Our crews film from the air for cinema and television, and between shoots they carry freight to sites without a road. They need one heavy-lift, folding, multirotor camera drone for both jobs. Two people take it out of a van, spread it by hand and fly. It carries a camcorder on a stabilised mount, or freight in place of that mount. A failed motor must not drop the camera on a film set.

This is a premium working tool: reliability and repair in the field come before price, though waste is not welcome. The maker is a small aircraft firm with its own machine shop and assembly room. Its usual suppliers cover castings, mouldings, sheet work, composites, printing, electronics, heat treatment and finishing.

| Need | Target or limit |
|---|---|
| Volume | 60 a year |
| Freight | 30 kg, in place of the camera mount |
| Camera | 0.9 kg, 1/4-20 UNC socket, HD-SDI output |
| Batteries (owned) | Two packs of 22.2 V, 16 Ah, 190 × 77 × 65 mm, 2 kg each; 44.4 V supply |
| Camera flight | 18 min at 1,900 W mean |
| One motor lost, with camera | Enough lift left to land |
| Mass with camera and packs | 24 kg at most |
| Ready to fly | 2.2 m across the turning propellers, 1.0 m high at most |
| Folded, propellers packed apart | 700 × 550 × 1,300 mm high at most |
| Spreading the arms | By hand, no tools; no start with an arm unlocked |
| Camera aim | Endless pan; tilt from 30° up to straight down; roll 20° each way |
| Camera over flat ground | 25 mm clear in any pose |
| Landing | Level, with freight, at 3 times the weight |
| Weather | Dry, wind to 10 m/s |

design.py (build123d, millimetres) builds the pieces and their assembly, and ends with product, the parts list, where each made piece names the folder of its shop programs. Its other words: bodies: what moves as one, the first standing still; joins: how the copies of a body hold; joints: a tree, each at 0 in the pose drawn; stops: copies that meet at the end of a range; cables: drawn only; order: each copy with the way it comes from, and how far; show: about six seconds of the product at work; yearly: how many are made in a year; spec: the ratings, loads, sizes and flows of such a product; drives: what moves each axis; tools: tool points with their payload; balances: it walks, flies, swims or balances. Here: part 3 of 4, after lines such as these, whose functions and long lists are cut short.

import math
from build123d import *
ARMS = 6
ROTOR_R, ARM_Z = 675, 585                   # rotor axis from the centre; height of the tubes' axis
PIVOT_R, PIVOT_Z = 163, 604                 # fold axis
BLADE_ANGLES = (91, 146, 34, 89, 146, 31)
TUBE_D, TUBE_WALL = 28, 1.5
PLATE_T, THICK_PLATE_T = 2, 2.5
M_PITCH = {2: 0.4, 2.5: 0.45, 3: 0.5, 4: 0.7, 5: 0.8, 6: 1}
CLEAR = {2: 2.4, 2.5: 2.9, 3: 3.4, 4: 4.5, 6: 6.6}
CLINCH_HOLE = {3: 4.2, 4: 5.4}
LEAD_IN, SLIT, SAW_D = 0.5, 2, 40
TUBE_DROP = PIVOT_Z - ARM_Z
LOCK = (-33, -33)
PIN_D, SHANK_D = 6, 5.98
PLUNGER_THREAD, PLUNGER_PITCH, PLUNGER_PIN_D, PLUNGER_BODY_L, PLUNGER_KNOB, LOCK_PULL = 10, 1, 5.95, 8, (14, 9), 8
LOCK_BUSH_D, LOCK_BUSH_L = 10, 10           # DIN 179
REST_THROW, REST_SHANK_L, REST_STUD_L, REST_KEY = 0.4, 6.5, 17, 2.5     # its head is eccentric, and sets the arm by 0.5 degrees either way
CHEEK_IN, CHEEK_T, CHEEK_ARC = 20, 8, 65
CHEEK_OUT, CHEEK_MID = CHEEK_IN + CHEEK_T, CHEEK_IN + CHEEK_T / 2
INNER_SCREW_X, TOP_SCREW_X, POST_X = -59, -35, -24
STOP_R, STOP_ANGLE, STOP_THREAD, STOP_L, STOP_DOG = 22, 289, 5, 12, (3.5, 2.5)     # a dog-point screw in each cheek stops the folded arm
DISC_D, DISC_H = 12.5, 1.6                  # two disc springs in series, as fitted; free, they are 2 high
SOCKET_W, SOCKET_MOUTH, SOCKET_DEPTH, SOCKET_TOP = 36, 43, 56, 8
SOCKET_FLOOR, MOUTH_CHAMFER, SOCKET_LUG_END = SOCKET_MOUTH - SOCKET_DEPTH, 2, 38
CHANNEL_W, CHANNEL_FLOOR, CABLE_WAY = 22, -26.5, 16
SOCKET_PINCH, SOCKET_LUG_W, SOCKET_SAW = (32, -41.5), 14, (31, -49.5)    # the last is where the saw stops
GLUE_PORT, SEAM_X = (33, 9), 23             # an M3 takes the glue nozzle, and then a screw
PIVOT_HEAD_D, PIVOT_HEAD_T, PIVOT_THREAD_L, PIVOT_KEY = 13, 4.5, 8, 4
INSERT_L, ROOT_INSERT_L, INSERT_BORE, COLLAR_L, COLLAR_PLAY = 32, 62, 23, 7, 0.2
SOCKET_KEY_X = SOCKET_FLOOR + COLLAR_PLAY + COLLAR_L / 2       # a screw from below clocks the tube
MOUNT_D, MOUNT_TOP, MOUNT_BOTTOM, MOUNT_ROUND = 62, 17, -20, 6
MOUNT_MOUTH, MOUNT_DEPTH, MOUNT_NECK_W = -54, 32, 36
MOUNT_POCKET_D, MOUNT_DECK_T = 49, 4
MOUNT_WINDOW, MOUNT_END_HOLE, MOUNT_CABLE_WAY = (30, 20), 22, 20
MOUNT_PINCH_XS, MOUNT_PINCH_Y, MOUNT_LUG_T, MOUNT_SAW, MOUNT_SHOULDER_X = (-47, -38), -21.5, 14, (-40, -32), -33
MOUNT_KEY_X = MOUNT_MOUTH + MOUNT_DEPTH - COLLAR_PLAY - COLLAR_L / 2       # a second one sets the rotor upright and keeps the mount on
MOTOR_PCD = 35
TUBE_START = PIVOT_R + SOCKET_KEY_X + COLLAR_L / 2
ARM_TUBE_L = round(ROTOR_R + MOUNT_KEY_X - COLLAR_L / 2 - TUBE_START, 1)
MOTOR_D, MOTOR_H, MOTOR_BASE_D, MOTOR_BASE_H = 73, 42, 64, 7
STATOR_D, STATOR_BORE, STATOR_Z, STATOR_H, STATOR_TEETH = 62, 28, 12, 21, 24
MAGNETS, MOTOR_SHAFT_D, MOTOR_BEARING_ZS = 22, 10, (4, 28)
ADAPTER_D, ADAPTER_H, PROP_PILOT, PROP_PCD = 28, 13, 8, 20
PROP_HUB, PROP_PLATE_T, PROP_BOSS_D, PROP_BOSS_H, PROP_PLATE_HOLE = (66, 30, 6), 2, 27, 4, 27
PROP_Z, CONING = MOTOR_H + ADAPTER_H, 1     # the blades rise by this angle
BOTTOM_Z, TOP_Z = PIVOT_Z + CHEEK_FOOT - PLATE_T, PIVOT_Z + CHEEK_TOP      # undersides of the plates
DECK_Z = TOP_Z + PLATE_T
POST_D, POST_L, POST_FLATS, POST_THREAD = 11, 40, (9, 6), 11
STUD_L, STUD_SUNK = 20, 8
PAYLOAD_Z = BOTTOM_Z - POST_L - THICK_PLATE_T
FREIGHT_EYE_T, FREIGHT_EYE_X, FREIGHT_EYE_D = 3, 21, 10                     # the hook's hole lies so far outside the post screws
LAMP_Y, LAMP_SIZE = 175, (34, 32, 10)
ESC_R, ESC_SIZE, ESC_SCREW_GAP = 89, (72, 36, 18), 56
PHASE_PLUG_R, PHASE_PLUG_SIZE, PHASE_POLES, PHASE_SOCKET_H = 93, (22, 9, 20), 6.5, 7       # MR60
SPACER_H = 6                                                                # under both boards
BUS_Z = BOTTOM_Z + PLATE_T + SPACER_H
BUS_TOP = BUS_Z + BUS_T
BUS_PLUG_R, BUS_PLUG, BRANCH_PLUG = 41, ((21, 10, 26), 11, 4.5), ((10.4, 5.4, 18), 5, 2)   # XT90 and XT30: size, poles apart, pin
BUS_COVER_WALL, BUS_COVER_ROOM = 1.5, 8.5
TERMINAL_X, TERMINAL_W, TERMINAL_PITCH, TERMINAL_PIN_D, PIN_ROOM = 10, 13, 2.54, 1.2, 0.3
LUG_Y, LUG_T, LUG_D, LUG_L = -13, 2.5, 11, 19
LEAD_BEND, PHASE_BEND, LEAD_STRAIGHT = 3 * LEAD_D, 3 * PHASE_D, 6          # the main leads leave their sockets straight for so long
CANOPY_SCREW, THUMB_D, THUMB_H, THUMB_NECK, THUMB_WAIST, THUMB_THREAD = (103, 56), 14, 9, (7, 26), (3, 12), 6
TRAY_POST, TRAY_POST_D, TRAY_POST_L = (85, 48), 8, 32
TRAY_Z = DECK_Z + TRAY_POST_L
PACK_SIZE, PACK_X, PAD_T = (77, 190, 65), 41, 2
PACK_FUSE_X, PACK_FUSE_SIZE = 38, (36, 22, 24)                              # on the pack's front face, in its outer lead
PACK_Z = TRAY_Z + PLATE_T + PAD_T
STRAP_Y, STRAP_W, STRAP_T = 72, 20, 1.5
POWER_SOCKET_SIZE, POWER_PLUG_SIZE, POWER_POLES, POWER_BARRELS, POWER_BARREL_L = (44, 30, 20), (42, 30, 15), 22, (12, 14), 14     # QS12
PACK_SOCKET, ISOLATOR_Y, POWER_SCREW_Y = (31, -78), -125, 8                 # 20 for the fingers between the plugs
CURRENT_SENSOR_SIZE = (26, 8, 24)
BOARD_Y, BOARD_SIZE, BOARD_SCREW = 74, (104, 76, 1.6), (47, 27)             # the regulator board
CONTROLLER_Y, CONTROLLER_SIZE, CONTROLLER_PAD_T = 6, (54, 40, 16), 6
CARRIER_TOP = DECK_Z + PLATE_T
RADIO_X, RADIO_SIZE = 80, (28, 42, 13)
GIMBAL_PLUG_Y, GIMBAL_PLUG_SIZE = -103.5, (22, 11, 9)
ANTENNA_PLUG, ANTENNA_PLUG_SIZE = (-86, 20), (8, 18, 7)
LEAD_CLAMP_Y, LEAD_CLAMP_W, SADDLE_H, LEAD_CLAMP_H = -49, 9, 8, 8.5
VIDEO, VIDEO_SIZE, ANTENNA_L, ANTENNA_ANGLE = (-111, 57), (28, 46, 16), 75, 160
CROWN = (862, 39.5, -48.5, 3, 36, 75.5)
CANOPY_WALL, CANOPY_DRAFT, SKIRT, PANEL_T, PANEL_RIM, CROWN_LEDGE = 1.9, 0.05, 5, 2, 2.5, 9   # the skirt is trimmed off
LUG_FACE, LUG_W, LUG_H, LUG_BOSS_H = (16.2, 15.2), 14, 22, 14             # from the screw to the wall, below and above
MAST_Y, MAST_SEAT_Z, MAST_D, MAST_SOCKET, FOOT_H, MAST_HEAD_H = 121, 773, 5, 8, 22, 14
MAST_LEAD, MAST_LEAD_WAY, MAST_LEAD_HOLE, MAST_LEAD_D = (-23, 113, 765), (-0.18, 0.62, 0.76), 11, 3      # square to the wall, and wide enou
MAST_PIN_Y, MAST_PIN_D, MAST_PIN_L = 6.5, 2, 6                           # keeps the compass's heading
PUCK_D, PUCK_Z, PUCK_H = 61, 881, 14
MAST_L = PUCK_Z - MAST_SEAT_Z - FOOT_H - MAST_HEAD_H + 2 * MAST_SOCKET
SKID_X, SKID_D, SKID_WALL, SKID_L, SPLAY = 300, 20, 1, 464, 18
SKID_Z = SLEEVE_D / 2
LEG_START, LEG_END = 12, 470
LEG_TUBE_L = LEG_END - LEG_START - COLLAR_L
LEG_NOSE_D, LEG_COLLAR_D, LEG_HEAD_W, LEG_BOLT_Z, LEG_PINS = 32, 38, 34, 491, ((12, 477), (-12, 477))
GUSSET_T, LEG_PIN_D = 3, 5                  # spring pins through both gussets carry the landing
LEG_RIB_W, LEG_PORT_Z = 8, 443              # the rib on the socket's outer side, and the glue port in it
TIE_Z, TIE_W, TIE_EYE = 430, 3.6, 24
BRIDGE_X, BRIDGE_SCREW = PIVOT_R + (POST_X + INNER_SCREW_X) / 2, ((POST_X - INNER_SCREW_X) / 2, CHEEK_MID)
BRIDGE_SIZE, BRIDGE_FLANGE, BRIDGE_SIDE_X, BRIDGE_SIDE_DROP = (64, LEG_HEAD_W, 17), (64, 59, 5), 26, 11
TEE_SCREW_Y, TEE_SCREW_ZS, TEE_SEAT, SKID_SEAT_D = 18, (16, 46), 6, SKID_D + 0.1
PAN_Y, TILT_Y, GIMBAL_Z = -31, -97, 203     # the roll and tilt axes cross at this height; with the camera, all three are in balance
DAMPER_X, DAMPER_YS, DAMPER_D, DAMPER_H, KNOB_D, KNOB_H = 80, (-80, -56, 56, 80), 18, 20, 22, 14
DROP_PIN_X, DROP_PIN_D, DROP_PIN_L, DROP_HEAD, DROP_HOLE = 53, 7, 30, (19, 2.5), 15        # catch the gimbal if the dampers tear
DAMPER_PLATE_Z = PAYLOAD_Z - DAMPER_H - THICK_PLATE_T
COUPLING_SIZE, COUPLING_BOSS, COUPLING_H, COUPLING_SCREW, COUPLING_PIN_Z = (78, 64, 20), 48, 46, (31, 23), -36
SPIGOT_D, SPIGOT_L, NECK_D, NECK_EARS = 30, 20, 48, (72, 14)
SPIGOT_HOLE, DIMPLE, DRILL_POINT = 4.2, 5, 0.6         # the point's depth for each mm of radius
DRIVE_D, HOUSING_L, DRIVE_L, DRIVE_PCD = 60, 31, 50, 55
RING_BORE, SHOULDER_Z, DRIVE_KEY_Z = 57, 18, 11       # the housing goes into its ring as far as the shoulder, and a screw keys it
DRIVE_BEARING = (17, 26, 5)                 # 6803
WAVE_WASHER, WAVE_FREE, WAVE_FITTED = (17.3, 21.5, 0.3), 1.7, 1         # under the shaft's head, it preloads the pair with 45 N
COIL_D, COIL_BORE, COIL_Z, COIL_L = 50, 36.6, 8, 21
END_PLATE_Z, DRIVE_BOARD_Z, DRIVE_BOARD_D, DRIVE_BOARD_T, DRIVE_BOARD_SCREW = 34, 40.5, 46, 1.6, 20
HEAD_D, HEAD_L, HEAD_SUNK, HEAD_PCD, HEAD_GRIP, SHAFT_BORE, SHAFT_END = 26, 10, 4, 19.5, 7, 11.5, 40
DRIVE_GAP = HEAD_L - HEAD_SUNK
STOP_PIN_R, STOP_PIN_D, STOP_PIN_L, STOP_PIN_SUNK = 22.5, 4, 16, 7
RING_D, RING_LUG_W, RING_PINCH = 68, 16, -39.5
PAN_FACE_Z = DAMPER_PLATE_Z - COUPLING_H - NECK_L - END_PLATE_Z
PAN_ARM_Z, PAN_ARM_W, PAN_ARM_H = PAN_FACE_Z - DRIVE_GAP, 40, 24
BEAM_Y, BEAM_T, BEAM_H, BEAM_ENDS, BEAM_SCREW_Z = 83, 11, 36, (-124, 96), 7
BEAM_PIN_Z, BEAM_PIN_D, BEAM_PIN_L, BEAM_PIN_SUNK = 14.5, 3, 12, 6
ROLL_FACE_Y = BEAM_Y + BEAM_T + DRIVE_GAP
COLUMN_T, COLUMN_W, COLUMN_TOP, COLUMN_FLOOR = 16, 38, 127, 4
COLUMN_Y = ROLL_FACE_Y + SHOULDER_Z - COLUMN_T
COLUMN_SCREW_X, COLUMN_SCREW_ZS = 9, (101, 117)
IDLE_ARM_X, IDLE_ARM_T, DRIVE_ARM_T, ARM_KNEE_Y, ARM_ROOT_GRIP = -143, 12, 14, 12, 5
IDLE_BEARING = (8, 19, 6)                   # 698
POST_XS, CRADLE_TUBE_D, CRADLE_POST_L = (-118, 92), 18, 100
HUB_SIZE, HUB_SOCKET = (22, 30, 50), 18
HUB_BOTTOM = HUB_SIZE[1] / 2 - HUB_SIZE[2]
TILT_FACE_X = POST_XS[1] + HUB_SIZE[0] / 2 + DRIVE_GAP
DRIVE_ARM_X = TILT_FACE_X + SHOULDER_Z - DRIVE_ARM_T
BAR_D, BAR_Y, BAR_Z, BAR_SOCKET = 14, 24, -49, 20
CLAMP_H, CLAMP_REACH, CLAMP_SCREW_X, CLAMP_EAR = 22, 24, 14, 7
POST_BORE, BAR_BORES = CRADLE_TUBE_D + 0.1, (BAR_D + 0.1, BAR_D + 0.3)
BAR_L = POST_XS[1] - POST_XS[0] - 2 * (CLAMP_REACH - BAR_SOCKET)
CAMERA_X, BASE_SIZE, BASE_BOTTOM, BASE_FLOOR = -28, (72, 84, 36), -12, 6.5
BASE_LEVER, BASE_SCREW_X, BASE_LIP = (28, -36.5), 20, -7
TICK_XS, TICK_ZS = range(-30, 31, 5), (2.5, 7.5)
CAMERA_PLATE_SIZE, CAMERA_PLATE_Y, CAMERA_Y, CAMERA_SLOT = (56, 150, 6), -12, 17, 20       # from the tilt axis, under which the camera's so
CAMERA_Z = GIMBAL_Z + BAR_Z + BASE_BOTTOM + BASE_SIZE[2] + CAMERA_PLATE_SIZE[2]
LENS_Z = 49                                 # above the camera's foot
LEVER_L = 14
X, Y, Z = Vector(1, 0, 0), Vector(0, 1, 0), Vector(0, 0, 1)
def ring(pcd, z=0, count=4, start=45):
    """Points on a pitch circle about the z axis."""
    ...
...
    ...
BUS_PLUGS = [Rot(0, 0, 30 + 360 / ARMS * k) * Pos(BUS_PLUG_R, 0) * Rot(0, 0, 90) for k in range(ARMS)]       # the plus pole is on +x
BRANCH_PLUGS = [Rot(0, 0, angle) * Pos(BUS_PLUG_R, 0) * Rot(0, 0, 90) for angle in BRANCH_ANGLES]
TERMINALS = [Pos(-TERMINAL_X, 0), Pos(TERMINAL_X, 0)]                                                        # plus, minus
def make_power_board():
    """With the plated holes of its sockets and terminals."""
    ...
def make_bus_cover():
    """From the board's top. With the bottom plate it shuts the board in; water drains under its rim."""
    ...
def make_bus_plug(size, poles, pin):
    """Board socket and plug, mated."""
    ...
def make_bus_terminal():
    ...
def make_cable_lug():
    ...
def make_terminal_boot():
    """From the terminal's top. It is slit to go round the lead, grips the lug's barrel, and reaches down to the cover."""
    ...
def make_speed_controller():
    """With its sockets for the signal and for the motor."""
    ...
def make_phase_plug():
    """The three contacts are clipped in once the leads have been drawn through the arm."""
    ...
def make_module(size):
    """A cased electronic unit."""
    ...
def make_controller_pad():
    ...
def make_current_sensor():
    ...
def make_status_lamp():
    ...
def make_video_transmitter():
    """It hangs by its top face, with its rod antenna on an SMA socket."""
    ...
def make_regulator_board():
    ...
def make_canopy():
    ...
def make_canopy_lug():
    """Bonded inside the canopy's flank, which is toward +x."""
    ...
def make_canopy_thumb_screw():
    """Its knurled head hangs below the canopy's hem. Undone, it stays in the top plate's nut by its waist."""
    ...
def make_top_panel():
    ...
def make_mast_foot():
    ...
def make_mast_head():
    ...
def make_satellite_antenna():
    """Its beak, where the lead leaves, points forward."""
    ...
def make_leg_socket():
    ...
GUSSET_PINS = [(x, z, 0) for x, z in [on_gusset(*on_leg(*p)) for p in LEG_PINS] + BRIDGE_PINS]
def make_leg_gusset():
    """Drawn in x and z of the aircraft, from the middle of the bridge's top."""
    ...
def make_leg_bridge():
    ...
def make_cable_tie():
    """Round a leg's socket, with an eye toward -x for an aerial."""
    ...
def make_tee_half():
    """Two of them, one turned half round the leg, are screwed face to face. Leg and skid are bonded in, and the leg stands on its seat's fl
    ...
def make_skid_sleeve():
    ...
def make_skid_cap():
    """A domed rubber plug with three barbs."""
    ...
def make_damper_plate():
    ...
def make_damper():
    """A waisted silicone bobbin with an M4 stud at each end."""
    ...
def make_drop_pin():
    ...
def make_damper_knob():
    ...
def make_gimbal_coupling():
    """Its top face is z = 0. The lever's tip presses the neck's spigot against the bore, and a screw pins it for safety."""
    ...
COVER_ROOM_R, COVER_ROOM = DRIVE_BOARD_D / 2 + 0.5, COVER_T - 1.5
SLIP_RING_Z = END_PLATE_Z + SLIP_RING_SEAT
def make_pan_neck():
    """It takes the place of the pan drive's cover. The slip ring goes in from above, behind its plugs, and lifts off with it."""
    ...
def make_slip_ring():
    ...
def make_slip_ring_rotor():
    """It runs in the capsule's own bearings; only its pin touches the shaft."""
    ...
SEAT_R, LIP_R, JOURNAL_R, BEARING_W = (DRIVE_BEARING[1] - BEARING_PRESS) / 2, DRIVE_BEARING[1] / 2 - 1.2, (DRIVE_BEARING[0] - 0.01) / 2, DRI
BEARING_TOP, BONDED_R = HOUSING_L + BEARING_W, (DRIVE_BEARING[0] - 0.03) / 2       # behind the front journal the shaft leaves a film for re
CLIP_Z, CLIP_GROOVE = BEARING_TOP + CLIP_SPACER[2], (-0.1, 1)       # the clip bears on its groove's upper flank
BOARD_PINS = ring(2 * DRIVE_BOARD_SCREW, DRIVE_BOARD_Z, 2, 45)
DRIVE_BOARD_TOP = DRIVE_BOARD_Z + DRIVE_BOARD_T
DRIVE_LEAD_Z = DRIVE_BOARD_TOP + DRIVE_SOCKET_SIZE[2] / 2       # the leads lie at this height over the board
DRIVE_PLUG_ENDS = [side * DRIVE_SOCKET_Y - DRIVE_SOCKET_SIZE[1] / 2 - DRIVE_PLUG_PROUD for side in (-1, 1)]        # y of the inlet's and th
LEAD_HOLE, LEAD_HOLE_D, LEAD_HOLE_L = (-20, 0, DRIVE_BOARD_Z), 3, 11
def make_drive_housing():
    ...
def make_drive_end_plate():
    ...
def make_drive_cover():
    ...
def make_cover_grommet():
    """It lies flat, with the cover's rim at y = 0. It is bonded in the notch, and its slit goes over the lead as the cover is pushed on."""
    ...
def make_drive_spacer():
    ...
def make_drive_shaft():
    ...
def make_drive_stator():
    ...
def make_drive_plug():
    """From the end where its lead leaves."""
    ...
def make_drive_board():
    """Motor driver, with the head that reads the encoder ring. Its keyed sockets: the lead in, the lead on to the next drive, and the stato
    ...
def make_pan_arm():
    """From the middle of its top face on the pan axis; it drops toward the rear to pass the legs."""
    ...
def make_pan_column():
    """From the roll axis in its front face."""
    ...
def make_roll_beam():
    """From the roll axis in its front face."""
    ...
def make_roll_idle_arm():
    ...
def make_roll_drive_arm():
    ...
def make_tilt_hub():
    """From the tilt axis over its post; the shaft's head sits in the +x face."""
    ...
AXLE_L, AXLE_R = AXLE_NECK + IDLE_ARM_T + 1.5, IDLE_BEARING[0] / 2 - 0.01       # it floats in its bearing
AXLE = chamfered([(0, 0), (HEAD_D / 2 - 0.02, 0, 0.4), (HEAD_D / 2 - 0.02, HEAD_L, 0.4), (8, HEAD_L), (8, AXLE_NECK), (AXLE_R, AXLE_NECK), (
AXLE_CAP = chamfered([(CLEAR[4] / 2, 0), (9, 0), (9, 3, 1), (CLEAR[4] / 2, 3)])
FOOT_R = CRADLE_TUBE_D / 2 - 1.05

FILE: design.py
POST_FOOT = chamfered([(0, -9), (10.5, -9, 1.5), (10.5, 0, 1), (FOOT_R, 0), (FOOT_R, 10, 0.6), (0, 10)])


def make_tilt_axle():
    with BuildPart() as axle:
        turned(AXLE)
        tapped(3, 6, ring(HEAD_PCD), Z)
        tapped(4, 8.5, [(0, 0, AXLE_L)])
    return axle.part


def make_axle_cap():
    with BuildPart() as cap:
        turned(AXLE_CAP)
    return cap.part


def make_post_foot():
    with BuildPart() as foot:
        turned(POST_FOOT)
    return foot.part


def make_post_clamp():
    """It slides on the post to set the camera's height; the bars stand toward -x."""
    wing, ear = BAR_Y + BAR_D / 2 + 3, CLAMP_SCREW_X + 4
    half = [(-12, wing - BAR_D - 6, 3.5), (-CLAMP_REACH, wing - BAR_D - 6, 1), (-CLAMP_REACH, wing, 2), (0, wing, 4), (0, 12.5, 3.5), (4, 12.5, 1), (8.5, CLAMP_EAR, 3), (ear, CLAMP_EAR, 1)]
    with BuildPart() as clamp:
        extrude(outline(half + [(x, -y, *r) for x, y, *r in reversed(half)], Plane.XY.offset(-CLAMP_H / 2)), CLAMP_H, Z)
        for side in (1, -1):
            drilled(POST_BORE, CLAMP_H, [(0, 0, side * CLAMP_H / 2)], -side * Z, LEAD_IN)
        block((ear, SLIT, CLAMP_H), (ear / 2, 0, -CLAMP_H / 2), mode=Mode.SUBTRACT)
        drilled(BAR_D + 0.1, BAR_SOCKET, [(-CLAMP_REACH, s * BAR_Y, 0) for s in (1, -1)], X, LEAD_IN)
        drilled(CLEAR[4], CLAMP_EAR, [(CLAMP_SCREW_X, 0, 0)], -Y)
        drilled(4, CLAMP_EAR, [(CLAMP_SCREW_X, 0, 0)], Y)
    return clamp.part

def make_camera_base():
    """From between the bars, on which it slides sideways; two levers pinch the front one."""
    width, depth, height = BASE_SIZE
    top, front = BASE_BOTTOM + height, -depth / 2
    levers = [(s * BASE_LEVER[0], BASE_LEVER[1], 0) for s in (1, -1)]
    with BuildPart() as base:
        extrude(outline([(front, BASE_LIP, 1), (-31, BASE_LIP), (-31, BASE_BOTTOM, 2), (34, BASE_BOTTOM, 6), (34, 10, 4), (22, top, 2), (-22, top, 2), (-30, 10, 10), (front, 10, 2)], Plane.YZ.offset(-width / 2)), width, X)
        for bore, y in zip(BAR_BORES, (-BAR_Y, BAR_Y)):
            drilled(bore, width, [(width / 2, y, 0)], -X, LEAD_IN)
        block((width, -front - BAR_Y, SLIT), (0, (front - BAR_Y) / 2, -SLIT / 2), mode=Mode.SUBTRACT)
        cut([window(0, 16, width - 16, 60, 5.5, Plane.XY.offset(BASE_BOTTOM))], height - BASE_FLOOR)
        cut([window(0, 16, 18, 60, 5.5, Plane.XY.offset(BASE_BOTTOM))], height)       # way for the camera screw's head
        drilled(CLEAR[4], BASE_FLOOR, [(s * BASE_SCREW_X, 0, top) for s in (1, -1)])
        drilled(CLEAR[4], 10, levers)
        drilled(4, 10, levers, Z)
        engraved(TICK_ZS[1] - TICK_ZS[0], [(x, front, TICK_ZS[0]) for x in TICK_XS], Z, -Y)       # the balance is read by these
    return base.part


def make_camera_plate():
    """The slot takes the camera's 1/4-20 UNC screw, and sets the balance fore and aft."""
    with BuildPart() as plate:
        block(CAMERA_PLATE_SIZE, (0, CAMERA_PLATE_Y, 0), radius=5)
        cut([window(0, 0, 6.8, CAMERA_SLOT, 3.4), window(0, -49, 40, 58, 6), window(0, 37, 40, 34, 6)], CAMERA_PLATE_SIZE[2])
        drilled(4, CAMERA_PLATE_SIZE[2], [(s * BASE_SCREW_X, 0, 0) for s in (1, -1)], Z)
    return plate.part


def make_camera():
    """A camcorder, from its foot: body, lens, hood, screen, hand strap, finder and 1/4-20 UNC socket."""
    with BuildPart() as camera:
        extrude(outline([(-36, 0, 6), (37, 0, 6), (37, 70, 14), (16, 86, 12), (-20, 86, 14), (-36, 66, 14)], across_y(-62)), 142, Y)
        boss(72, 42, [(0, -62, LENS_Z)], -Y)
        loft([window(0, LENS_Z, 70, 66, 24, across_y(-102)), window(0, LENS_Z, 78, 68, 20, across_y(-132))])
        loft([window(0, LENS_Z, 64, 62, 26, across_y(-112)), window(0, LENS_Z, 74, 64, 18, across_y(-132))], mode=Mode.SUBTRACT)
        drilled(56, 4, [(0, -112, LENS_Z)], Y)
        extrude(window(4, 68, 30, 26, 8, across_y(80)), 14, Y)
        extrude(window(10, 38, 96, 56, 6, Plane.YZ.offset(37)), 5, X)
        strap = Plane((-40, 0, 6), x_dir=(-0.5, 0, 0.87), z_dir=(0.87, 0, 0.5))
        extrude(window(30, 10, 44, 96, 16, strap.offset(-14)), 7, strap.z_dir)
        for y in (-34, 44):
            extrude(outline([(-34, 22), (-60, 18), (-64, 30), (-34, 40)], across_y(y)), 8, Y)
        drilled(6.35, 7, [(0, -CAMERA_Y, 0)], Z)
    return camera.part


def make_camera_lens():
    with BuildPart() as lens:
        turned([(0, 0), (28, 0), (28, 5), (23, 5), (23, 3), (18, 3), (18, 2), (8, 4, 30), (0, 4)])
    return lens.part


# ---------------------------------------------------------------- where the pieces stand
def at(point, way=Z, x_way=None):
    """A place whose z axis points that way."""
    return Plane(point, x_dir=x_way, z_dir=way).location


def raised(points, z, way=Z):
    return [at((x, y, z), way) for x, y, *_ in points]


def within(frames, places):
    return [frame * place for frame in frames for place in places]


def placed(piece, places):
    return [place * piece for place in places]


SIDES = (1, -1)
RADIALS = [Rot(0, 0, 360 / ARMS * k) for k in range(ARMS)]
HINGES = within(RADIALS, [Pos(PIVOT_R, 0, PIVOT_Z)])
MOUNTS = within(RADIALS, [Pos(ROTOR_R, 0, ARM_Z)])
MOTORS = within(MOUNTS, [Pos(0, 0, MOUNT_TOP)])
ROTORS = [Pos(motor.position) * Rot(0, 0, angle) for motor, angle in zip(MOTORS, BLADE_ANGLES)]
PLUNGERS = within(HINGES, [at((LOCK[0], CHEEK_OUT, LOCK[1]), Y, X)])
BAYS = within(RADIALS, [Rot(0, 0, 30)])                      # between the arms
BUS, ESC_TOP = Pos(0, 0, BUS_TOP), BOTTOM_Z + PLATE_T + ESC_SIZE[2]
LUGS = within([BUS * Pos(0, 0, TERMINAL_W)], TERMINALS)
POWER_SOCKETS = ([Pos(s * PACK_SOCKET[0], PACK_SOCKET[1], DECK_Z + POWER_SOCKET_SIZE[2] / 2) for s in (-1, 1)]      # left pack, right pack, isolator
                 + [Pos(0, ISOLATOR_Y, TOP_Z - TRAY_POST_L - POWER_SOCKET_SIZE[2] / 2)])
CURRENT_SENSOR = Pos(POWER_POLES / 2 - PACK_SOCKET[0], PACK_SOCKET[1] + (POWER_SOCKET_SIZE[1] + CURRENT_SENSOR_SIZE[1]) / 2 + 0.5, DECK_Z)
CANOPY_NUT_Z, WAVE_WASHER_T = TOP_Z - 2, 0.5
FLANK = LEG_HEAD_W / 2 + GUSSET_T
LEGS = within([Rot(0, 0, 0), Rot(0, 0, 180)], [Pos(SKID_X, 0, SKID_Z) * Rot(0, -SPLAY, 0)])
BRIDGES = within([Rot(0, 0, 0), Rot(0, 0, 180)], [Pos(BRIDGE_X, 0, PAYLOAD_Z)])
COUPLING = Pos(0, PAN_Y, DAMPER_PLATE_Z)
PAN_DRIVE = at((0, PAN_Y, PAN_FACE_Z), Z, X)
ROLL_DRIVE = at((0, ROLL_FACE_Y, GIMBAL_Z), Y, Z)
TILT_DRIVE = at((TILT_FACE_X, TILT_Y, GIMBAL_Z), X, Z - Y)   # its stop pin stands opposite the middle of the range
DRIVES = [PAN_DRIVE, ROLL_DRIVE, TILT_DRIVE]
SHAFTS = [PAN_DRIVE, ROLL_DRIVE, at(TILT_DRIVE.position, X, Z)]
IDLER = at((POST_XS[0] - HUB_SIZE[0] / 2 + HEAD_SUNK, TILT_Y, GIMBAL_Z), -X, Z)
HUBS = [Pos(POST_XS[0], TILT_Y, GIMBAL_Z) * Rot(0, 0, 180), Pos(POST_XS[1], TILT_Y, GIMBAL_Z)]
CLAMPS = [Pos(POST_XS[0], TILT_Y, GIMBAL_Z + BAR_Z) * Rot(0, 180, 0), Pos(POST_XS[1], TILT_Y, GIMBAL_Z + BAR_Z)]
BASE = Pos(CAMERA_X, TILT_Y, GIMBAL_Z + BAR_Z)
CAMERA_PLATE = Pos(CAMERA_X, TILT_Y, CAMERA_Z - CAMERA_PLATE_SIZE[2])
CAMERA = Pos(CAMERA_X, TILT_Y + CAMERA_Y, CAMERA_Z)
POST_FOOT_Z = HUB_BOTTOM + HUB_SOCKET - CRADLE_POST_L
IDLE_BEARING_AT = [at((IDLE_ARM_X - IDLE_ARM_T, TILT_Y, GIMBAL_Z), X)]
DRIVE_BEARINGS = within(DRIVES, [Pos(0, 0, 0), Pos(0, 0, HOUSING_L)])
BACKS = [PAN_DRIVE, ROLL_DRIVE * Rot(0, 0, 90), TILT_DRIVE]  # end plate, board and cover are turned to where the lead comes from
COVERS = within(BACKS[1:], [Pos(0, 0, END_PLATE_Z)])
DRIVE_PLUGS = [back * Pos(0, y, DRIVE_LEAD_Z) for back in BACKS for y in DRIVE_PLUG_ENDS][1:]      # the pan board needs only the inner socket
MAST_LEAD_AT = at(MAST_LEAD, MAST_LEAD_WAY)
SENSOR_SIZE = (44, 16, 13)

if __name__ == "__main__":
    assembly = Compound(children=[
        # hub
        Pos(0, 0, BOTTOM_Z) * make_bottom_plate(),  # Bottom plate-1
        Pos(0, 0, TOP_Z) * make_top_plate(),  # Top plate-1
        Pos(0, 0, PAYLOAD_Z) * make_payload_plate(),  # Payload plate-1
        *placed(make_payload_post(), raised(PLAIN_POSTS + LEG_POSTS, BOTTOM_Z - POST_L)),  # Payload post
        *placed(make_stud(), raised(PLAIN_POSTS + LEG_POSTS, BOTTOM_Z + PLATE_T + STUD_SUNK)),  # Post stud, thread lock
        *placed(make_freight_eye(), [radial * Pos(PIVOT_R + POST_X, 0, PAYLOAD_Z - FREIGHT_EYE_T) for k, radial in enumerate(RADIALS) if k % 3]),  # Freight eye
        *placed(make_cap_screw(4, 16), raised(PLAIN_POSTS, PAYLOAD_Z - FREIGHT_EYE_T, -Z)),  # Post screw, thread lock
        *placed(make_cap_screw(4, 16), raised(LEG_POSTS, PAYLOAD_Z - BRIDGE_FLANGE[2], -Z)),  # Bridge screw, thread lock
        *placed(make_cap_screw(4, 10), raised(HEEL_SCREWS, BOTTOM_Z, -Z)),  # Bottom plate screw, thread lock
        *placed(make_button_screw(3, 8), raised(cheek_screws(INNER_SCREW_X) + cheek_screws(TOP_SCREW_X), DECK_Z)),  # Top plate screw, thread lock
        *placed(make_clinch_nut(4), raised(DAMPERS + DROP_PINS, PAYLOAD_Z + THICK_PLATE_T)),  # Payload plate nut
        # hinges and arms
        *placed(make_left_hinge_cheek(), within(HINGES, [Pos(0, CHEEK_IN, 0)])),  # Left hinge cheek
        *placed(make_right_hinge_cheek(), within(HINGES, [Pos(0, -CHEEK_IN, 0)])),  # Right hinge cheek
        *placed(make_hinge_bush(), within(HINGES, [at((0, s * SOCKET_W / 2, 0), s * Y) for s in SIDES])),  # Hinge bush
        *placed(make_friction_washer(), within(HINGES, [at((0, s * CHEEK_IN, 0), -s * Y) for s in SIDES])),  # Friction washer
        *placed(make_disc_springs(), within(HINGES, [at((0, -CHEEK_OUT, 0), -Y)])),  # Pivot disc springs
        *placed(make_pivot_pin(), within(HINGES, [at((0, -CHEEK_OUT - DISC_H, 0), -Y)])),  # Pivot pin
        *placed(make_sleeve(5.3, 10, 1), within(HINGES, [at((0, CHEEK_OUT, 0), Y)])),  # Pivot washer
        *placed(make_lock_nut(), within(HINGES, [at((0, CHEEK_OUT + 1, 0), Y)])),  # Pivot lock nut
        *placed(make_plunger_body(), PLUNGERS),  # Lock plunger, thread lock
        *placed(make_lock_pin(), PLUNGERS),  # Lock pin
        *placed(make_sleeve(PIN_D, LOCK_BUSH_D, LOCK_BUSH_L), within(HINGES, [at((LOCK[0], SOCKET_W / 2, LOCK[1]), -Y)])),  # Lock bush
        *placed(make_arm_rest(), within(HINGES, [at(REST_AT - Y * CHEEK_IN, Y, REST_WAY)])),  # Arm rest
        *placed(make_sleeve(5.3, 10, 1), within(HINGES, [at(REST_AT - Y * CHEEK_OUT, -Y)])),  # Rest washer
        *placed(make_lock_nut(), within(HINGES, [at(REST_AT - Y * (CHEEK_OUT + 1), -Y)])),  # Rest lock nut
        *placed(make_root_socket(), HINGES),  # Root socket
        *placed(make_grommet(CABLE_WAY, 3), within(HINGES, [at((SOCKET_FLOOR, 0, -TUBE_DROP), X)])),  # Socket grommet
        *placed(make_stop_screw(), within(HINGES, [at((STOP_AT[0], s * CHEEK_OUT, STOP_AT[1]), s * Y) for s in SIDES])),  # Stop screw, thread lock
        *placed(make_cap_screw(3, 14), within(HINGES, [at((SOCKET_PINCH[0], SOCKET_LUG_W / 2, SOCKET_PINCH[1]), Y)])),  # Socket screw, thread lock
        *placed(make_sleeve(TUBE_D - 2 * TUBE_WALL, TUBE_D, ARM_TUBE_L), within(RADIALS, [at((TUBE_START, 0, ARM_Z), X, Z)])),  # Arm tube
        *placed(make_insert(ROOT_INSERT_L), within(RADIALS, [at((TUBE_START - COLLAR_L, 0, ARM_Z), X, -Z)])),  # Root insert
        *placed(make_insert(INSERT_L), within(MOUNTS, [at((MOUNT_KEY_X + COLLAR_L / 2, 0, 0), -X, -Z)]) + within(LEGS, [Pos(0, 0, LEG_START)])),  # Tube insert
        *placed(make_button_screw(3, 6), within(HINGES, [at((SOCKET_KEY_X, 0, -TUBE_DROP - SOCKET_W / 2), -Z)])),  # Socket key screw, thread lock
        *placed(make_button_screw(3, 4), within(HINGES, [Pos(*GLUE_PORT, 0)]) + within(LEGS, [at((LEG_COLLAR_D / 2, 0, LEG_PORT_Z), X)])),  # Glue port screw, thread lock
        *placed(make_button_screw(3, 8), within(MOUNTS, [at((MOUNT_KEY_X, 0, MOUNT_BOTTOM), -Z)])),  # Mount key screw, thread lock
        *placed(make_motor_mount(), MOUNTS),  # Motor mount
        *placed(make_grommet(MOUNT_CABLE_WAY, 3), within(MOUNTS, [at((MOUNT_MOUTH + MOUNT_DEPTH, 0, 0), -X)])),  # Mount grommet
        *placed(make_cap_screw(3, 14), within(MOUNTS, [Pos(x, MOUNT_PINCH_Y, MOUNT_LUG_T / 2) for x in MOUNT_PINCH_XS])),  # Mount screw, thread lock
        *placed(make_cap_screw(4, 10), within(MOTORS, raised(ring(MOTOR_PCD), -MOUNT_DECK_T, -Z))),  # Motor screw, thread lock
        # rotors
        *placed(make_motor_base(), MOTORS),  # Motor base
        *placed(make_motor_stator(), within(MOTORS, [Pos(0, 0, STATOR_Z)])),  # Motor stator
        *placed(make_motor_winding(), within(MOTORS, [Pos(0, 0, STATOR_Z)])),  # Motor winding
        *placed(make_sleeve(MOTOR_SHAFT_D, 22, 6), within(MOTORS, [Pos(0, 0, z) for z in MOTOR_BEARING_ZS])),  # Motor bearing
        *placed(make_motor_bell(), ROTORS),  # Motor rotor bell
        *placed(make_motor_magnets(), within(ROTORS, [Pos(0, 0, STATOR_Z)])),  # Motor magnet ring
        *placed(make_motor_shaft(), ROTORS),  # Motor shaft
        *placed(make_propeller_adapter(), within(ROTORS, [Pos(0, 0, MOTOR_H)])),  # Propeller adapter
        *placed(make_ccw_propeller(), within(ROTORS[0::2], [Pos(0, 0, PROP_Z)])),  # CCW propeller
        *placed(make_cw_propeller(), within(ROTORS[1::2], [Pos(0, 0, PROP_Z)])),  # CW propeller
        *placed(make_propeller_plate(), within(ROTORS, [Pos(0, 0, PROP_Z + PROP_HUB[2])])),  # Propeller plate
        *placed(make_button_screw(3, 30), within(ROTORS, raised(ring(PROP_PCD), PROP_Z + PROP_HUB[2] + PROP_BOSS_H))),  # Propeller screw, thread lock
        # power
        Pos(0, 0, BUS_Z) * make_power_board(),  # Power board-1
        *placed(make_bus_plug(*BUS_PLUG), within([BUS], BUS_PLUGS)),  # Bus plug
        *placed(make_bus_plug(*BRANCH_PLUG), within([BUS], BRANCH_PLUGS)),  # Branch plug
        *placed(make_bus_terminal(), within([BUS], TERMINALS)),  # Bus terminal
        BUS * make_bus_cover(),  # Bus cover-1
        *placed(make_button_screw(3, 8), raised(BUS_SCREWS, BUS_TOP + BUS_COVER_WALL)),  # Bus screw, nylon patch
        *placed(make_cable_lug(), LUGS),  # Cable lug
        *placed(make_button_screw(6, 10), within(LUGS, [Pos(0, 0, LUG_T)])),  # Lug screw, nylon patch
        *placed(make_terminal_boot(), LUGS),  # Terminal boot
        *placed(make_phase_plug(), within(BAYS, [Pos(PHASE_PLUG_R, 0, ESC_TOP)])),  # Phase plug
        *placed(make_speed_controller(), within(BAYS, [Pos(ESC_R, 0, BOTTOM_Z + PLATE_T)])),  # Speed controller
        *placed(make_button_screw(3, 8), raised(ESC_SCREWS, BOTTOM_Z, -Z)),  # Speed controller screw, thread lock
        *placed(make_tray_post(), raised(corners(*TRAY_POST), DECK_Z) + raised(ISOLATOR_POSTS, TOP_Z, -Z)),  # Tray post
        *placed(make_button_screw(3, 8), raised(corners(*TRAY_POST), TOP_Z, -Z) + raised(corners(*TRAY_POST), TRAY_Z + PLATE_T) + raised(ISOLATOR_POSTS, DECK_Z)),  # Tray screw, thread lock
        Pos(0, 0, TRAY_Z) * make_battery_tray(),  # Battery tray-1
        *placed(make_battery_pad(), [Pos(s * PACK_X, 0, PACK_Z - PAD_T) for s in SIDES]),  # Battery pad
        *placed(make_module(PACK_FUSE_SIZE), [Pos(s * PACK_FUSE_X, -(PACK_SIZE[1] + PACK_FUSE_SIZE[1]) / 2, POWER_SOCKETS[0].position.Z + 2 * LEAD_BEND - PACK_FUSE_SIZE[2] / 2) for s in SIDES]),  # Pack fuse
        *placed(make_battery(), [Pos(s * PACK_X, 0, PACK_Z) for s in SIDES]),  # Battery
        *placed(make_strap(), raised(corners(PACK_X, STRAP_Y), TRAY_Z)),  # Battery strap
        *placed(make_power_socket(), POWER_SOCKETS),  # Power socket
        *placed(make_clinch_nut(3), raised(DECK_NUTS, TOP_Z, -Z)),  # Deck nut
        *placed(make_button_screw(3, 25), raised(PACK_SOCKET_SCREWS, DECK_Z + POWER_SOCKET_SIZE[2]) + raised(ISOLATOR_POSTS, TOP_Z - TRAY_POST_L - POWER_SOCKET_SIZE[2], -Z)),  # Power socket screw, nylon patch
        *placed(make_power_plug(), POWER_SOCKETS[:2]),  # Battery plug
        POWER_SOCKETS[2] * make_power_plug(),  # Isolator plug-1
        CURRENT_SENSOR * make_current_sensor(),  # Current sensor-1
        Pos(0, 0, DECK_Z) * make_lead_guide(),  # Lead guide-1
        Pos(0, 0, DECK_Z) * make_lead_clamp(),  # Lead clamp-1
        *placed(make_button_screw(3, 20), raised(LEAD_CLAMP_SCREWS, DECK_Z + SADDLE_H + LEAD_CLAMP_H)),  # Lead clamp screw, nylon patch
        # avionics
        Pos(0, BOARD_Y, DECK_Z + SPACER_H) * make_regulator_board(),  # Regulator board-1
        *placed(make_sleeve(3, CLINCH_HOLE[3], PLATE_T + SPACER_H), raised(BOARD_SCREWS, TOP_Z) + raised(BUS_SCREWS, BOTTOM_Z)),  # Board standoff
        *placed(make_button_screw(3, 8), raised(BOARD_SCREWS, DECK_Z + SPACER_H + BOARD_SIZE[2])),  # Board screw, thread lock
        Pos(0, 0, DECK_Z) * make_controller_carrier(),  # Controller carrier-1
        *placed(make_button_screw(3, 6), raised(CARRIER_SCREWS, CARRIER_TOP)),  # Carrier screw, thread lock
        Pos(0, CONTROLLER_Y, CARRIER_TOP) * make_controller_pad(),  # Controller pad-1
        Pos(0, CONTROLLER_Y, CARRIER_TOP + CONTROLLER_PAD_T) * make_module(CONTROLLER_SIZE),  # Flight controller-1
        Pos(RADIO_X, 0, DECK_Z) * make_module(RADIO_SIZE),  # Receiver-1
        Pos(-RADIO_X, 0, DECK_Z) * make_module(RADIO_SIZE),  # Telemetry radio-1
        Pos(*VIDEO, PAYLOAD_Z) * make_video_transmitter(),  # Video transmitter-1
        Pos(0, LAMP_Y, PAYLOAD_Z + THICK_PLATE_T) * make_status_lamp(),  # Status lamp-1
        Pos(0, GIMBAL_PLUG_Y, PAYLOAD_Z + THICK_PLATE_T) * make_module(GIMBAL_PLUG_SIZE),  # Gimbal plug-1
        Pos(*ANTENNA_PLUG, TRAY_Z + PLATE_T) * make_module(ANTENNA_PLUG_SIZE),  # Antenna plug-1
        # canopy
        Pos(0, 0, 0) * make_canopy(),  # Canopy-1
        Pos(0, 0, CROWN[0]) * make_top_panel(),  # Top panel-1
        MAST_LEAD_AT * make_canopy_grommet(),  # Canopy grommet-1
        *placed(make_canopy_lug(), [at((x, y, DECK_Z), Z, x * X) for x, y, _ in corners(*CANOPY_SCREW)]),  # Canopy lug
        *placed(make_heat_insert(), raised(corners(*CANOPY_SCREW), DECK_Z + LUG_BOSS_H)),  # Canopy insert
        *placed(make_clinch_nut(4), raised(corners(*CANOPY_SCREW), TOP_Z, -Z)),  # Canopy nut
        *placed(make_sleeve(4.3, 9, WAVE_WASHER_T), raised(corners(*CANOPY_SCREW), CANOPY_NUT_Z, -Z)),  # Canopy wave washer
        *placed(make_canopy_thumb_screw(), raised(corners(*CANOPY_SCREW), CANOPY_NUT_Z - WAVE_WASHER_T, -Z)),  # Canopy thumb screw
        Pos(0, MAST_Y, MAST_SEAT_Z) * make_mast_foot(),  # Mast foot-1
        Pos(0, MAST_Y + MAST_PIN_Y, MAST_SEAT_Z - 2) * make_dowel(MAST_PIN_D, MAST_PIN_L),  # Mast pin-1
        at((0, MAST_Y, MAST_SEAT_Z - CANOPY_WALL), -Z) * make_sleeve(4.3, 9, 0.8),  # Mast washer-1
        at((0, MAST_Y, MAST_SEAT_Z - CANOPY_WALL - 0.8), -Z) * make_cap_screw(4, 10),  # Mast screw, nylon patch-1
        Pos(0, MAST_Y, MAST_SEAT_Z + FOOT_H - MAST_SOCKET) * make_sleeve(0, MAST_D, MAST_L),  # Mast-1
        Pos(0, MAST_Y, PUCK_Z - MAST_HEAD_H) * make_mast_head(),  # Mast head-1
        Pos(0, MAST_Y, PUCK_Z) * make_satellite_antenna(),  # Satellite antenna-1
        # landing gear
        *placed(make_leg_bridge(), BRIDGES),  # Leg bridge
        *placed(make_leg_gusset(), within(BRIDGES, [at((0, y, 0), -Y, X) for y in (FLANK, GUSSET_T - FLANK)])),  # Leg gusset
        *placed(make_button_screw(4, 10), within(BRIDGES, [at((0, s * FLANK, -BRIDGE_SIDE_DROP), s * Y) for s in SIDES])),  # Gusset screw, thread lock
        *placed(make_spring_pin(LEG_PIN_D, 2 * FLANK), within(BRIDGES, [at((x, -FLANK, z), Y, X) for x, z, _ in GUSSET_PINS])),  # Leg pin
        *placed(make_leg_socket(), LEGS),  # Leg socket
        *placed(make_sleeve(6.4, 12, 1.6), within(LEGS, [at((0, s * FLANK, LEG_BOLT_Z), s * Y) for s in SIDES])),  # Leg washer
        *placed(make_button_screw(6, 12), within(LEGS, [at((0, s * (FLANK + 1.6), LEG_BOLT_Z), s * Y) for s in SIDES])),  # Leg bolt, thread lock
        *placed(make_cable_tie(), within(LEGS, [Pos(0, 0, TIE_Z)])),  # Aerial tie
        *placed(make_sleeve(TUBE_D - 2 * TUBE_WALL, TUBE_D, LEG_TUBE_L), within(LEGS, [Pos(0, 0, LEG_START + COLLAR_L)])),  # Leg tube
        *placed(make_tee_half(), within(LEGS, [Rot(0, 0, 0), Rot(0, 0, 180)])),  # Tee half
        *placed(make_cap_screw(3, 12), within(LEGS, [at((s * TEE_SEAT, s * TEE_SCREW_Y, z), s * X) for s in SIDES for z in TEE_SCREW_ZS])),  # Tee screw, thread lock
        *placed(make_sleeve(SKID_D - 2 * SKID_WALL, SKID_D, SKID_L), within(LEGS, [at((0, -SKID_L / 2, 0), Y)])),  # Skid tube
        *placed(make_skid_sleeve(), [at((s * SKID_X, -SKID_L / 2, SKID_Z), Y) for s in SIDES]),  # Front skid sleeve

        *placed(make_skid_sleeve(), [at((s * SKID_X, SKID_L / 2, SKID_Z), -Y) for s in SIDES]),  # Rear skid sleeve
        *placed(make_skid_cap(), within(LEGS, [at((0, s * SKID_L / 2, 0), s * Y) for s in SIDES])),  # Skid cap
        # gimbal hanger
        *placed(make_damper(), raised(DAMPERS, PAYLOAD_Z - DAMPER_H)),  # Damper
        Pos(0, 0, DAMPER_PLATE_Z) * make_damper_plate(),  # Damper plate-1
        *placed(make_damper_knob(), raised(DAMPERS, DAMPER_PLATE_Z, -Z)),  # Damper knob
        *placed(make_drop_pin(), raised(DROP_PINS, PAYLOAD_Z - DROP_PIN_L)),  # Drop pin
        *placed(make_cap_screw(4, 35), raised(DROP_PINS, PAYLOAD_Z - DROP_PIN_L, -Z)),  # Drop pin screw, thread lock
        COUPLING * make_gimbal_coupling(),  # Gimbal coupling-1
        *placed(make_cap_screw(4, 10), raised(COUPLING_SCREWS, DAMPER_PLATE_Z + THICK_PLATE_T)),  # Coupling screw, thread lock
        COUPLING * at((COUPLING_BOSS / 2, 0, COUPLING_PIN_Z), X) * make_cap_screw(4, 16),  # Spigot screw, nylon patch-1
        PAN_DRIVE * Pos(0, 0, END_PLATE_Z) * make_pan_neck(),  # Pan neck-1
        PAN_DRIVE * Pos(0, 0, SLIP_RING_Z) * make_slip_ring(),  # Slip ring-1
        PAN_DRIVE * Pos(0, 0, SLIP_RING_Z) * make_slip_ring_rotor(),  # Slip ring rotor-1
        # gimbal drives: pan, roll, tilt
        *placed(make_drive_housing(), DRIVES),  # Drive housing
        *placed(make_outer_ring(), DRIVE_BEARINGS),  # Drive bearing outer ring
        *placed(make_sleeve(DRIVE_BEARING[0], 19.9, BEARING_W), DRIVE_BEARINGS),  # Drive bearing inner ring
        *placed(make_drive_stator(), within(DRIVES, [Pos(0, 0, COIL_Z)])),  # Drive stator
        *placed(make_sleeve(DRIVE_BEARING[0] + 0.04, COIL_BORE - 0.8, COIL_L), within(DRIVES, [Pos(0, 0, COIL_Z)])),  # Drive rotor
        *placed(make_drive_shaft(), SHAFTS),  # Drive shaft
        *placed(make_drive_end_plate(), BACKS),  # Drive end plate
        *placed(make_sleeve(2.1, LEAD_HOLE_D + 0.1, LEAD_HOLE_L), within(BACKS, [at(LEAD_HOLE, -Z)])),  # Drive grommet
        *placed(make_wave_washer(), within(DRIVES, [Pos(0, 0, -WAVE_FITTED)])),  # Drive wave washer
        *placed(make_drive_spacer(), within(DRIVES, [Pos(0, 0, BEARING_TOP)])),  # Drive spacer
        *placed(make_circlip(), within(DRIVES, [Pos(0, 0, CLIP_Z)])),  # Drive circlip
        *placed(make_sleeve(DRIVE_BEARING[0] + 0.04, 24, 1.7), within(DRIVES, [Pos(0, 0, SHAFT_END - 1.7)])),  # Encoder ring
        *placed(make_drive_board(), within(BACKS, [Pos(0, 0, DRIVE_BOARD_Z)])),  # Drive board
        *placed(make_headed_screw(2, 6, 4, 1.6), within(BACKS, raised(BOARD_PINS, DRIVE_BOARD_TOP))),  # Drive board screw, thread lock
        *placed(make_drive_plug(), DRIVE_PLUGS),  # Drive plug
        *placed(make_drive_cover(), COVERS),  # Drive cover
        *placed(make_cover_grommet(), within(COVERS, [at((0, -COVER_ROOM_R, 0), -Y, X)])),  # Cover grommet
        *placed(make_cap_screw(2.5, 25), within(DRIVES, raised(ring(DRIVE_PCD), DRIVE_L))),  # Cover screw, thread lock
        *placed(make_dowel(STOP_PIN_D, STOP_PIN_L), within(DRIVES[1:], [at((STOP_PIN_R, 0, STOP_PIN_SUNK), -Z)])),  # Drive stop pin
        *placed(make_cap_screw(3, 12), within(SHAFTS, raised(ring(HEAD_PCD), -HEAD_L - HEAD_GRIP, -Z)) + within([IDLER], raised(ring(HEAD_PCD), -HEAD_GRIP, -Z))),  # Shaft screw, thread lock
        *placed(make_grommet(SHAFT_BORE, HEAD_GRIP, slit=True), [shaft * at((0, 0, -DRIVE_GAP - depth), -Z) for shaft, depth in zip(SHAFTS, (PAN_ARM_H, BEAM_T, HUB_SIZE[0]))]),  # Gimbal grommet
        # gimbal links
        Pos(0, PAN_Y, PAN_ARM_Z) * make_pan_arm(),  # Pan arm-1
        Pos(0, COLUMN_Y, GIMBAL_Z) * make_pan_column(),  # Pan column-1
        *placed(make_cap_screw(4, 12), [at((s * COLUMN_SCREW_X, COLUMN_Y + COLUMN_FLOOR, GIMBAL_Z + z), Y) for s in SIDES for z in COLUMN_SCREW_ZS]),  # Column screw, thread lock
        *placed(make_cap_screw(4, 16), [at((RING_LUG_W / 2, COLUMN_Y + COLUMN_T / 2, GIMBAL_Z + RING_PINCH), X), at((DRIVE_ARM_X + DRIVE_ARM_T / 2, TILT_Y + RING_LUG_W / 2, GIMBAL_Z + RING_PINCH), Y)]),  # Ring screw, thread lock
        *placed(make_button_screw(3, 8), within(DRIVES[1:], [at((0, RING_D / 2, DRIVE_KEY_Z), Y)])),  # Drive key screw, thread lock
        Pos(0, BEAM_Y, GIMBAL_Z) * make_roll_beam(),  # Roll beam-1
        *placed(make_dowel(BEAM_PIN_D, BEAM_PIN_L), [at((x - out * BEAM_PIN_SUNK, BEAM_Y + BEAM_T / 2, GIMBAL_Z + s * BEAM_PIN_Z), out * X) for x, out in zip(BEAM_ENDS, (-1, 1)) for s in SIDES]),  # Beam pin
        Pos(0, TILT_Y, GIMBAL_Z) * make_roll_idle_arm(),  # Roll idle arm-1
        Pos(0, TILT_Y, GIMBAL_Z) * make_roll_drive_arm(),  # Roll drive arm-1
        *placed(make_cap_screw(4, 12), [at((x + out * ARM_ROOT_GRIP, BEAM_Y + BEAM_T / 2, GIMBAL_Z + s * BEAM_SCREW_Z), out * X) for x, out in zip(BEAM_ENDS, (-1, 1)) for s in SIDES]),  # Beam screw, thread lock
        *placed(make_sleeve(11.7, *IDLE_BEARING[1:]), IDLE_BEARING_AT),  # Idle bearing outer ring
        *placed(make_sleeve(IDLE_BEARING[0], 11.5, IDLE_BEARING[2]), IDLE_BEARING_AT),  # Idle bearing inner ring
        IDLER * make_tilt_axle(),  # Tilt axle-1
        IDLER * Pos(0, 0, AXLE_L) * make_axle_cap(),  # Axle cap-1
        IDLER * Pos(0, 0, AXLE_L + 3) * make_button_screw(4, 10),  # Axle screw, thread lock-1
        *placed(make_tilt_hub(), HUBS),  # Tilt hub
        *placed(make_sleeve(CRADLE_TUBE_D - 2, CRADLE_TUBE_D, CRADLE_POST_L), within(HUBS, [Pos(0, 0, POST_FOOT_Z)])),  # Cradle post
        *placed(make_post_foot(), within(HUBS, [Pos(0, 0, POST_FOOT_Z)])),  # Post foot
        *placed(make_post_clamp(), CLAMPS),  # Post clamp
        *placed(make_sleeve(BAR_D - 2, BAR_D, BAR_L), within(CLAMPS[1:], [at((BAR_SOCKET - CLAMP_REACH, s * BAR_Y, 0), -X) for s in (-1, 1)])),  # Cradle bar
        BASE * make_camera_base(),  # Camera base-1
        *placed(make_lever(), [at((clamp.position.X + s * CLAMP_SCREW_X, TILT_Y - CLAMP_EAR, clamp.position.Z), -Y, -Z) for clamp, s in zip(CLAMPS, (-1, 1))]
                + within([BASE], [at((s * BASE_LEVER[0], BASE_LEVER[1], BASE_LIP), -Z, way) for s, way in zip(SIDES, (X, -Y))])
                + [COUPLING * at((DIMPLE - 1.5 * DRILL_POINT - SPIGOT_D / 2 - LEVER_L, 0, COUPLING_PIN_Z), -X, -Y)]),  # Clamp lever
        BASE * at((0, -BAR_Y + 1, BASE_BOTTOM), -Z, X) * make_module(SENSOR_SIZE),  # Camera inertial sensor-1
        CAMERA_PLATE * make_camera_plate(),  # Camera plate-1
        *placed(make_cap_screw(4, 12), within([CAMERA_PLATE], [at((s * BASE_SCREW_X, 0, -BASE_FLOOR), -Z) for s in SIDES])),  # Camera plate screw, thread lock
        CAMERA * make_camera(),  # Camera-1
        CAMERA * at((0, -108, LENS_Z), -Y) * make_camera_lens(),  # Camera lens-1
        CAMERA_PLATE * at((0, 0, 0), -Z) * make_headed_screw(6.35, 11, 14, 4),  # Camera screw-1
    ])


# ---------------------------------------------------------------- the product
def of(name, k=0, count=1):
    """The k-th set of so many copies."""
    return [f"{name}-{k * count + n + 1}" for n in range(count)]


def locked(name, k=0, count=1):
    return of(f"{name}, thread lock", k, count)


def spot(frame, point=(0, 0, 0)):
    return [round(v, 3) for v in (frame * Pos(*point)).position]


def heading(frame, way):
    return [round(v, 5) for v in ((frame * Pos(*way)).position - frame.position).normalized()]


WORLD = Location()
BLACK, BRIGHT, ANODISED = "black plastic", "aluminium", "black anodised"


def put(copies, way=Z, travel=30, frame=WORLD):
    return {"put": copies, "from": heading(frame, way), "travel": travel}


def group(name, first, *steps):
    return {"group": name, "steps": [{"put": first}, *steps]}


def made(folder, material="aluminium 6061-T6", finish=ANODISED, **more):
    return {"folder": folder, "material": material, "finish": finish, **more}


def bought(name, material, finish, grams, **more):
    return {"bought": name, "material": material, "finish": finish, "grams": grams, **more}


def carbon_tube(outside, wall, length):
    return bought(f"carbon fibre tube {outside} x {wall}, cut to {length:g}", "carbon fibre", "#38383a plastic", round(1.55e-3 * math.pi * (outside - wall) * wall * length))


def thread(male, d, start, end, pitch=None):
    return {"male": male, "d": d, "pitch": pitch or M_PITCH[d], "from": list(start), "to": list(end)}


def tapped_holes(d, points, depth):
    return [thread(False, d, (x, y, z), (x, y, z + depth)) for x, y, z in points]


MOTOR = "brushless outrunner motor, stator 62 x 21, magnets N42SH, 135 rpm/V, 12S, 1.3 kW, 2.5 kW peak, sensorless, two 6900 ball bearings"
TORQUE_MOTOR = "frameless brushless torque motor 50 x 21, 48 V, 35 W lasting, 140 W peak"
CAMCORDER = "4K camcorder with HD-SDI output, lens hood and hand strap"
SLIP_RING = "capsule slip ring 12.5 mm, 18 ways of 2 A and one 75 ohm coaxial way for HD-SDI, rotor with drive pin"
PLUNGER = f"spring-loaded indexing plunger M{PLUNGER_THREAD}x{PLUNGER_PITCH}, hardened pin {PIN_D}, stroke {LOCK_PULL}, without rest position, with sealed position switch"
POWER_CONNECTOR = "keyed two-pole anti-spark {} QS12 for 25 mm2, 250 A, 500 A peak"
SCREWS = {"ISO4762 M4x35": ["Drop pin screw"], "ISO4762 M4x10": ["Bottom plate screw", "Motor screw", "Coupling screw"],
          "ISO4762 M4x12": ["Column screw", "Beam screw", "Camera plate screw"], "ISO4762 M4x16": ["Post screw", "Bridge screw", "Ring screw"],
          "ISO4762 M3x14": ["Socket screw", "Mount screw"], "ISO4762 M3x12": ["Tee screw", "Shaft screw"], "ISO4762 M2.5x25": ["Cover screw"],
          "ISO7380 M3x8": ["Top plate screw", "Speed controller screw", "Tray screw", "Board screw", "Drive key screw", "Mount key screw"],
          "ISO7380 M3x6": ["Socket key screw", "Carrier screw"], "ISO7380 M3x4": ["Glue port screw"],
          "ISO7380 M3x30": ["Propeller screw"], "ISO7380 M4x10": ["Gusset screw", "Axle screw"], "ISO7380 M6x12": ["Leg bolt"], "ISO7045 M2x6": ["Drive board screw"],
          f"ROD M4x{STUD_L}": ["Post stud"]}

PIECES = {
    **{name: made(name.lower().replace(" ", "_")) for name in (
        "Bottom plate", "Top plate", "Payload plate", "Battery tray", "Freight eye", "Damper plate", "Leg gusset", "Camera plate", "Left hinge cheek", "Right hinge cheek",
        "Root socket", "Motor mount", "Propeller plate", "Root insert", "Tube insert", "Controller carrier", "Tray post", "Mast foot", "Mast head", "Leg bridge", "Leg socket", "Damper knob",
        "Gimbal coupling", "Pan neck", "Drive housing", "Drive end plate", "Drive cover", "Pan arm", "Pan column", "Roll beam", "Roll idle arm",
        "Roll drive arm", "Drop pin", "Axle cap", "Tilt hub", "Post foot", "Post clamp", "Camera base")},
    **{name: made(name.lower().replace(" ", "_"), finish=BRIGHT) for name in ("Payload post", "Propeller adapter", "Tee half")},
    "Drive shaft": made("drive_shaft", "aluminium 7075-T6", BRIGHT),
    "Hinge bush": made("hinge_bush", "phosphor bronze", "bronze"),
    "Friction washer": made("friction_washer", "phenolic laminate", "#4a2c17 plastic"),
    "Arm rest": made("arm_rest", "stainless steel 303", "stainless steel", threads=[thread(True, 5, (0, 0, -REST_SHANK_L - 2), (0, 0, -REST_STUD_L))]),
    "Drive spacer": made("drive_spacer", "stainless steel 304", "stainless steel"),
    "Cover grommet": made("cover_grommet", "rubber EPDM", "black rubber"),
    "Tilt axle": made("tilt_axle", "stainless steel 303", "blackened steel"),
    "Canopy thumb screw": made("canopy_thumb_screw", "aluminium 7075-T6", threads=[thread(True, 4, (0, 0, -THUMB_WAIST[1]), (0, 0, -THUMB_WAIST[1] - THUMB_THREAD))]),
    "Pivot pin": made("pivot_pin", "stainless steel 420", "stainless steel", threads=[thread(True, 5, (0, 0, -PIVOT_GRIP), (0, 0, -PIVOT_GRIP - PIVOT_THREAD_L))]),
    "Power board": made("power_board", "FR4", "green plastic"),
    **{name: made(name.lower().replace(" ", "_"), "PA12", BLACK) for name in ("Bus cover", "Lead guide", "Lead clamp")},
    "Battery pad": made("battery_pad", "rubber EPDM", "black rubber"),
    "Controller pad": made("controller_pad", "foam", "grey foam"),
    "Regulator board": made("regulator_board", "FR4", "green plastic"),
    "Canopy": made("canopy", "ABS", "#261e31 paint"),
    "Canopy lug": made("canopy_lug", "ABS", BLACK),
    "Top panel": made("top_panel", "acrylic", "#0a1f2b plastic"),
    "Front skid sleeve": made("skid_sleeve", "foam", "#1648a8 foam"),
    "Rear skid sleeve": made("skid_sleeve", "foam", "#cc2229 foam"),
    "Skid cap": bought(f"barbed rubber dome plug for tube {SKID_D} x {SKID_WALL}", "rubber EPDM", "black rubber", 6),
    **{f"{name}, thread lock": {"bought": size, "finish": "blackened steel"} for size, names in SCREWS.items() for name in names},
    "Mast screw, nylon patch": {"bought": "ISO4762 M4x10"},
    "Spigot screw, nylon patch": {"bought": "ISO4762 M4x16"},
    "Lead clamp screw, nylon patch": {"bought": "ISO7380 M3x20"},
    "Bus screw, nylon patch": {"bought": "ISO7380 M3x8"},
    "Lug screw, nylon patch": {"bought": "ISO7380 M6x10"},
    "Power socket screw, nylon patch": {"bought": "ISO7380 M3x25"},
    "Pivot lock nut": {"bought": "ISO7040 M5"},
    "Rest lock nut": {"bought": "ISO7040 M5"},
    "Payload plate nut": {"bought": "CLINCH M4"},
    "Canopy nut": {"bought": "CLINCH M4"},
    "Deck nut": {"bought": "CLINCH M3"},
    "Canopy wave washer": {"bought": "DIN137 M4"},
    "Rest washer": {"bought": "ISO7089 M5"},
    "Mast pin": {"bought": f"ISO2338 {MAST_PIN_D}x{MAST_PIN_L}"},
    "Beam pin": {"bought": f"ISO2338 {BEAM_PIN_D}x{BEAM_PIN_L}"},
    "Board standoff": {"bought": "STANDOFF M3x8"},
    "Canopy insert": {"bought": "INSERT M4x8"},
    "Mast washer": {"bought": "ISO7089 M4"},
    "Leg washer": {"bought": "ISO7089 M6", "finish": "blackened steel"},
    "Pivot washer": {"bought": "ISO7089 M5"},
    "Stop screw, thread lock": bought(f"dog-point set screw ISO 4028 M{STOP_THREAD}x{STOP_L} A2", "stainless steel 304", "blackened steel", 1.3,
                                      threads=[thread(True, STOP_THREAD, (0, 0, 0), (0, 0, STOP_DOG[1] - STOP_L))]),
    "Drive stop pin": bought(f"hardened and ground dowel pin ISO 8734 C1 {STOP_PIN_D} x {STOP_PIN_L}", "stainless steel 420", "stainless steel", 1.5),
    "Drive bearing outer ring": {"bought": "BEARING 6803"},
    "Drive bearing inner ring": {"bought": "BEARING 6803"},
    "Idle bearing outer ring": {"bought": "BEARING 698"},
    "Idle bearing inner ring": {"bought": "BEARING 698"},
    "Drive wave washer": bought("wave washer {} x {} x {}, three waves, {} free, 45 N at {}".format(*WAVE_WASHER, WAVE_FREE, WAVE_FITTED), "stainless spring steel 301", "stainless steel", 0.3, flexible=True),
    "Drive circlip": bought("circlip DIN 471 17 x 1", "spring steel", "blackened steel", 1, flexible=True),
    "Lock plunger, thread lock": bought(PLUNGER, "stainless steel 303", "blackened steel", 10, threads=[thread(True, PLUNGER_THREAD, (0, 0, 0), (0, 0, -CHEEK_T), PLUNGER_PITCH)]),
    "Lock pin": bought(PLUNGER, "stainless steel 420", "stainless steel", 12),
    "Lock bush": bought(f"hardened press-fit bush DIN 179 A {PIN_D} x {LOCK_BUSH_L}", "stainless steel 420", "stainless steel", 4),
    "Pivot disc springs": bought(f"disc springs DIN 2093 A {DISC_D}, two in series, 550 N at {DISC_H}", "stainless spring steel 301", "stainless steel", 1),
    "Leg pin": bought(f"slotted spring pin ISO 8752 {LEG_PIN_D} x {2 * FLANK:g}", "stainless spring steel 301", "blackened steel", 3.7),
    "Aerial tie": bought(f"cable tie {TIE_W} mm with eye, UV-proof", "PA6", BLACK, 0.6, flexible=True),
    "Camera screw": bought("camera screw 1/4-20 UNC x 11", "stainless steel 304", "stainless steel", 7, threads=[thread(True, 6.35, (0, 0, 0), (0, 0, -11), 1.27)]),
    "Clamp lever": bought("adjustable clamping lever with ratcheting handle, stud M4 x 14", "stainless steel 304", "#b3202a paint", 6, threads=[thread(True, 4, (0, 0, 0), (0, 0, -LEVER_L))]),
    "Damper": bought("waisted silicone bobbin mount 18 x 20, 30 Shore A, 3.8 N/mm, M4 studs with nylon patch", "silicone", "black rubber", 8,
                     threads=[thread(True, 4, (0, 0, 0), (0, 0, -10)), thread(True, 4, (0, 0, DAMPER_H), (0, 0, DAMPER_H + 6))]),
    **{f"{name} grommet": bought(f"flanged rubber grommet for a {hole} mm hole", "rubber EPDM", "black rubber", 0.5) for name, hole in (("Socket", CABLE_WAY), ("Mount", MOUNT_CABLE_WAY))},
    "Gimbal grommet": bought(f"slit flanged rubber grommet for a {SHAFT_BORE} mm hole", "rubber EPDM", "black rubber", 0.5),
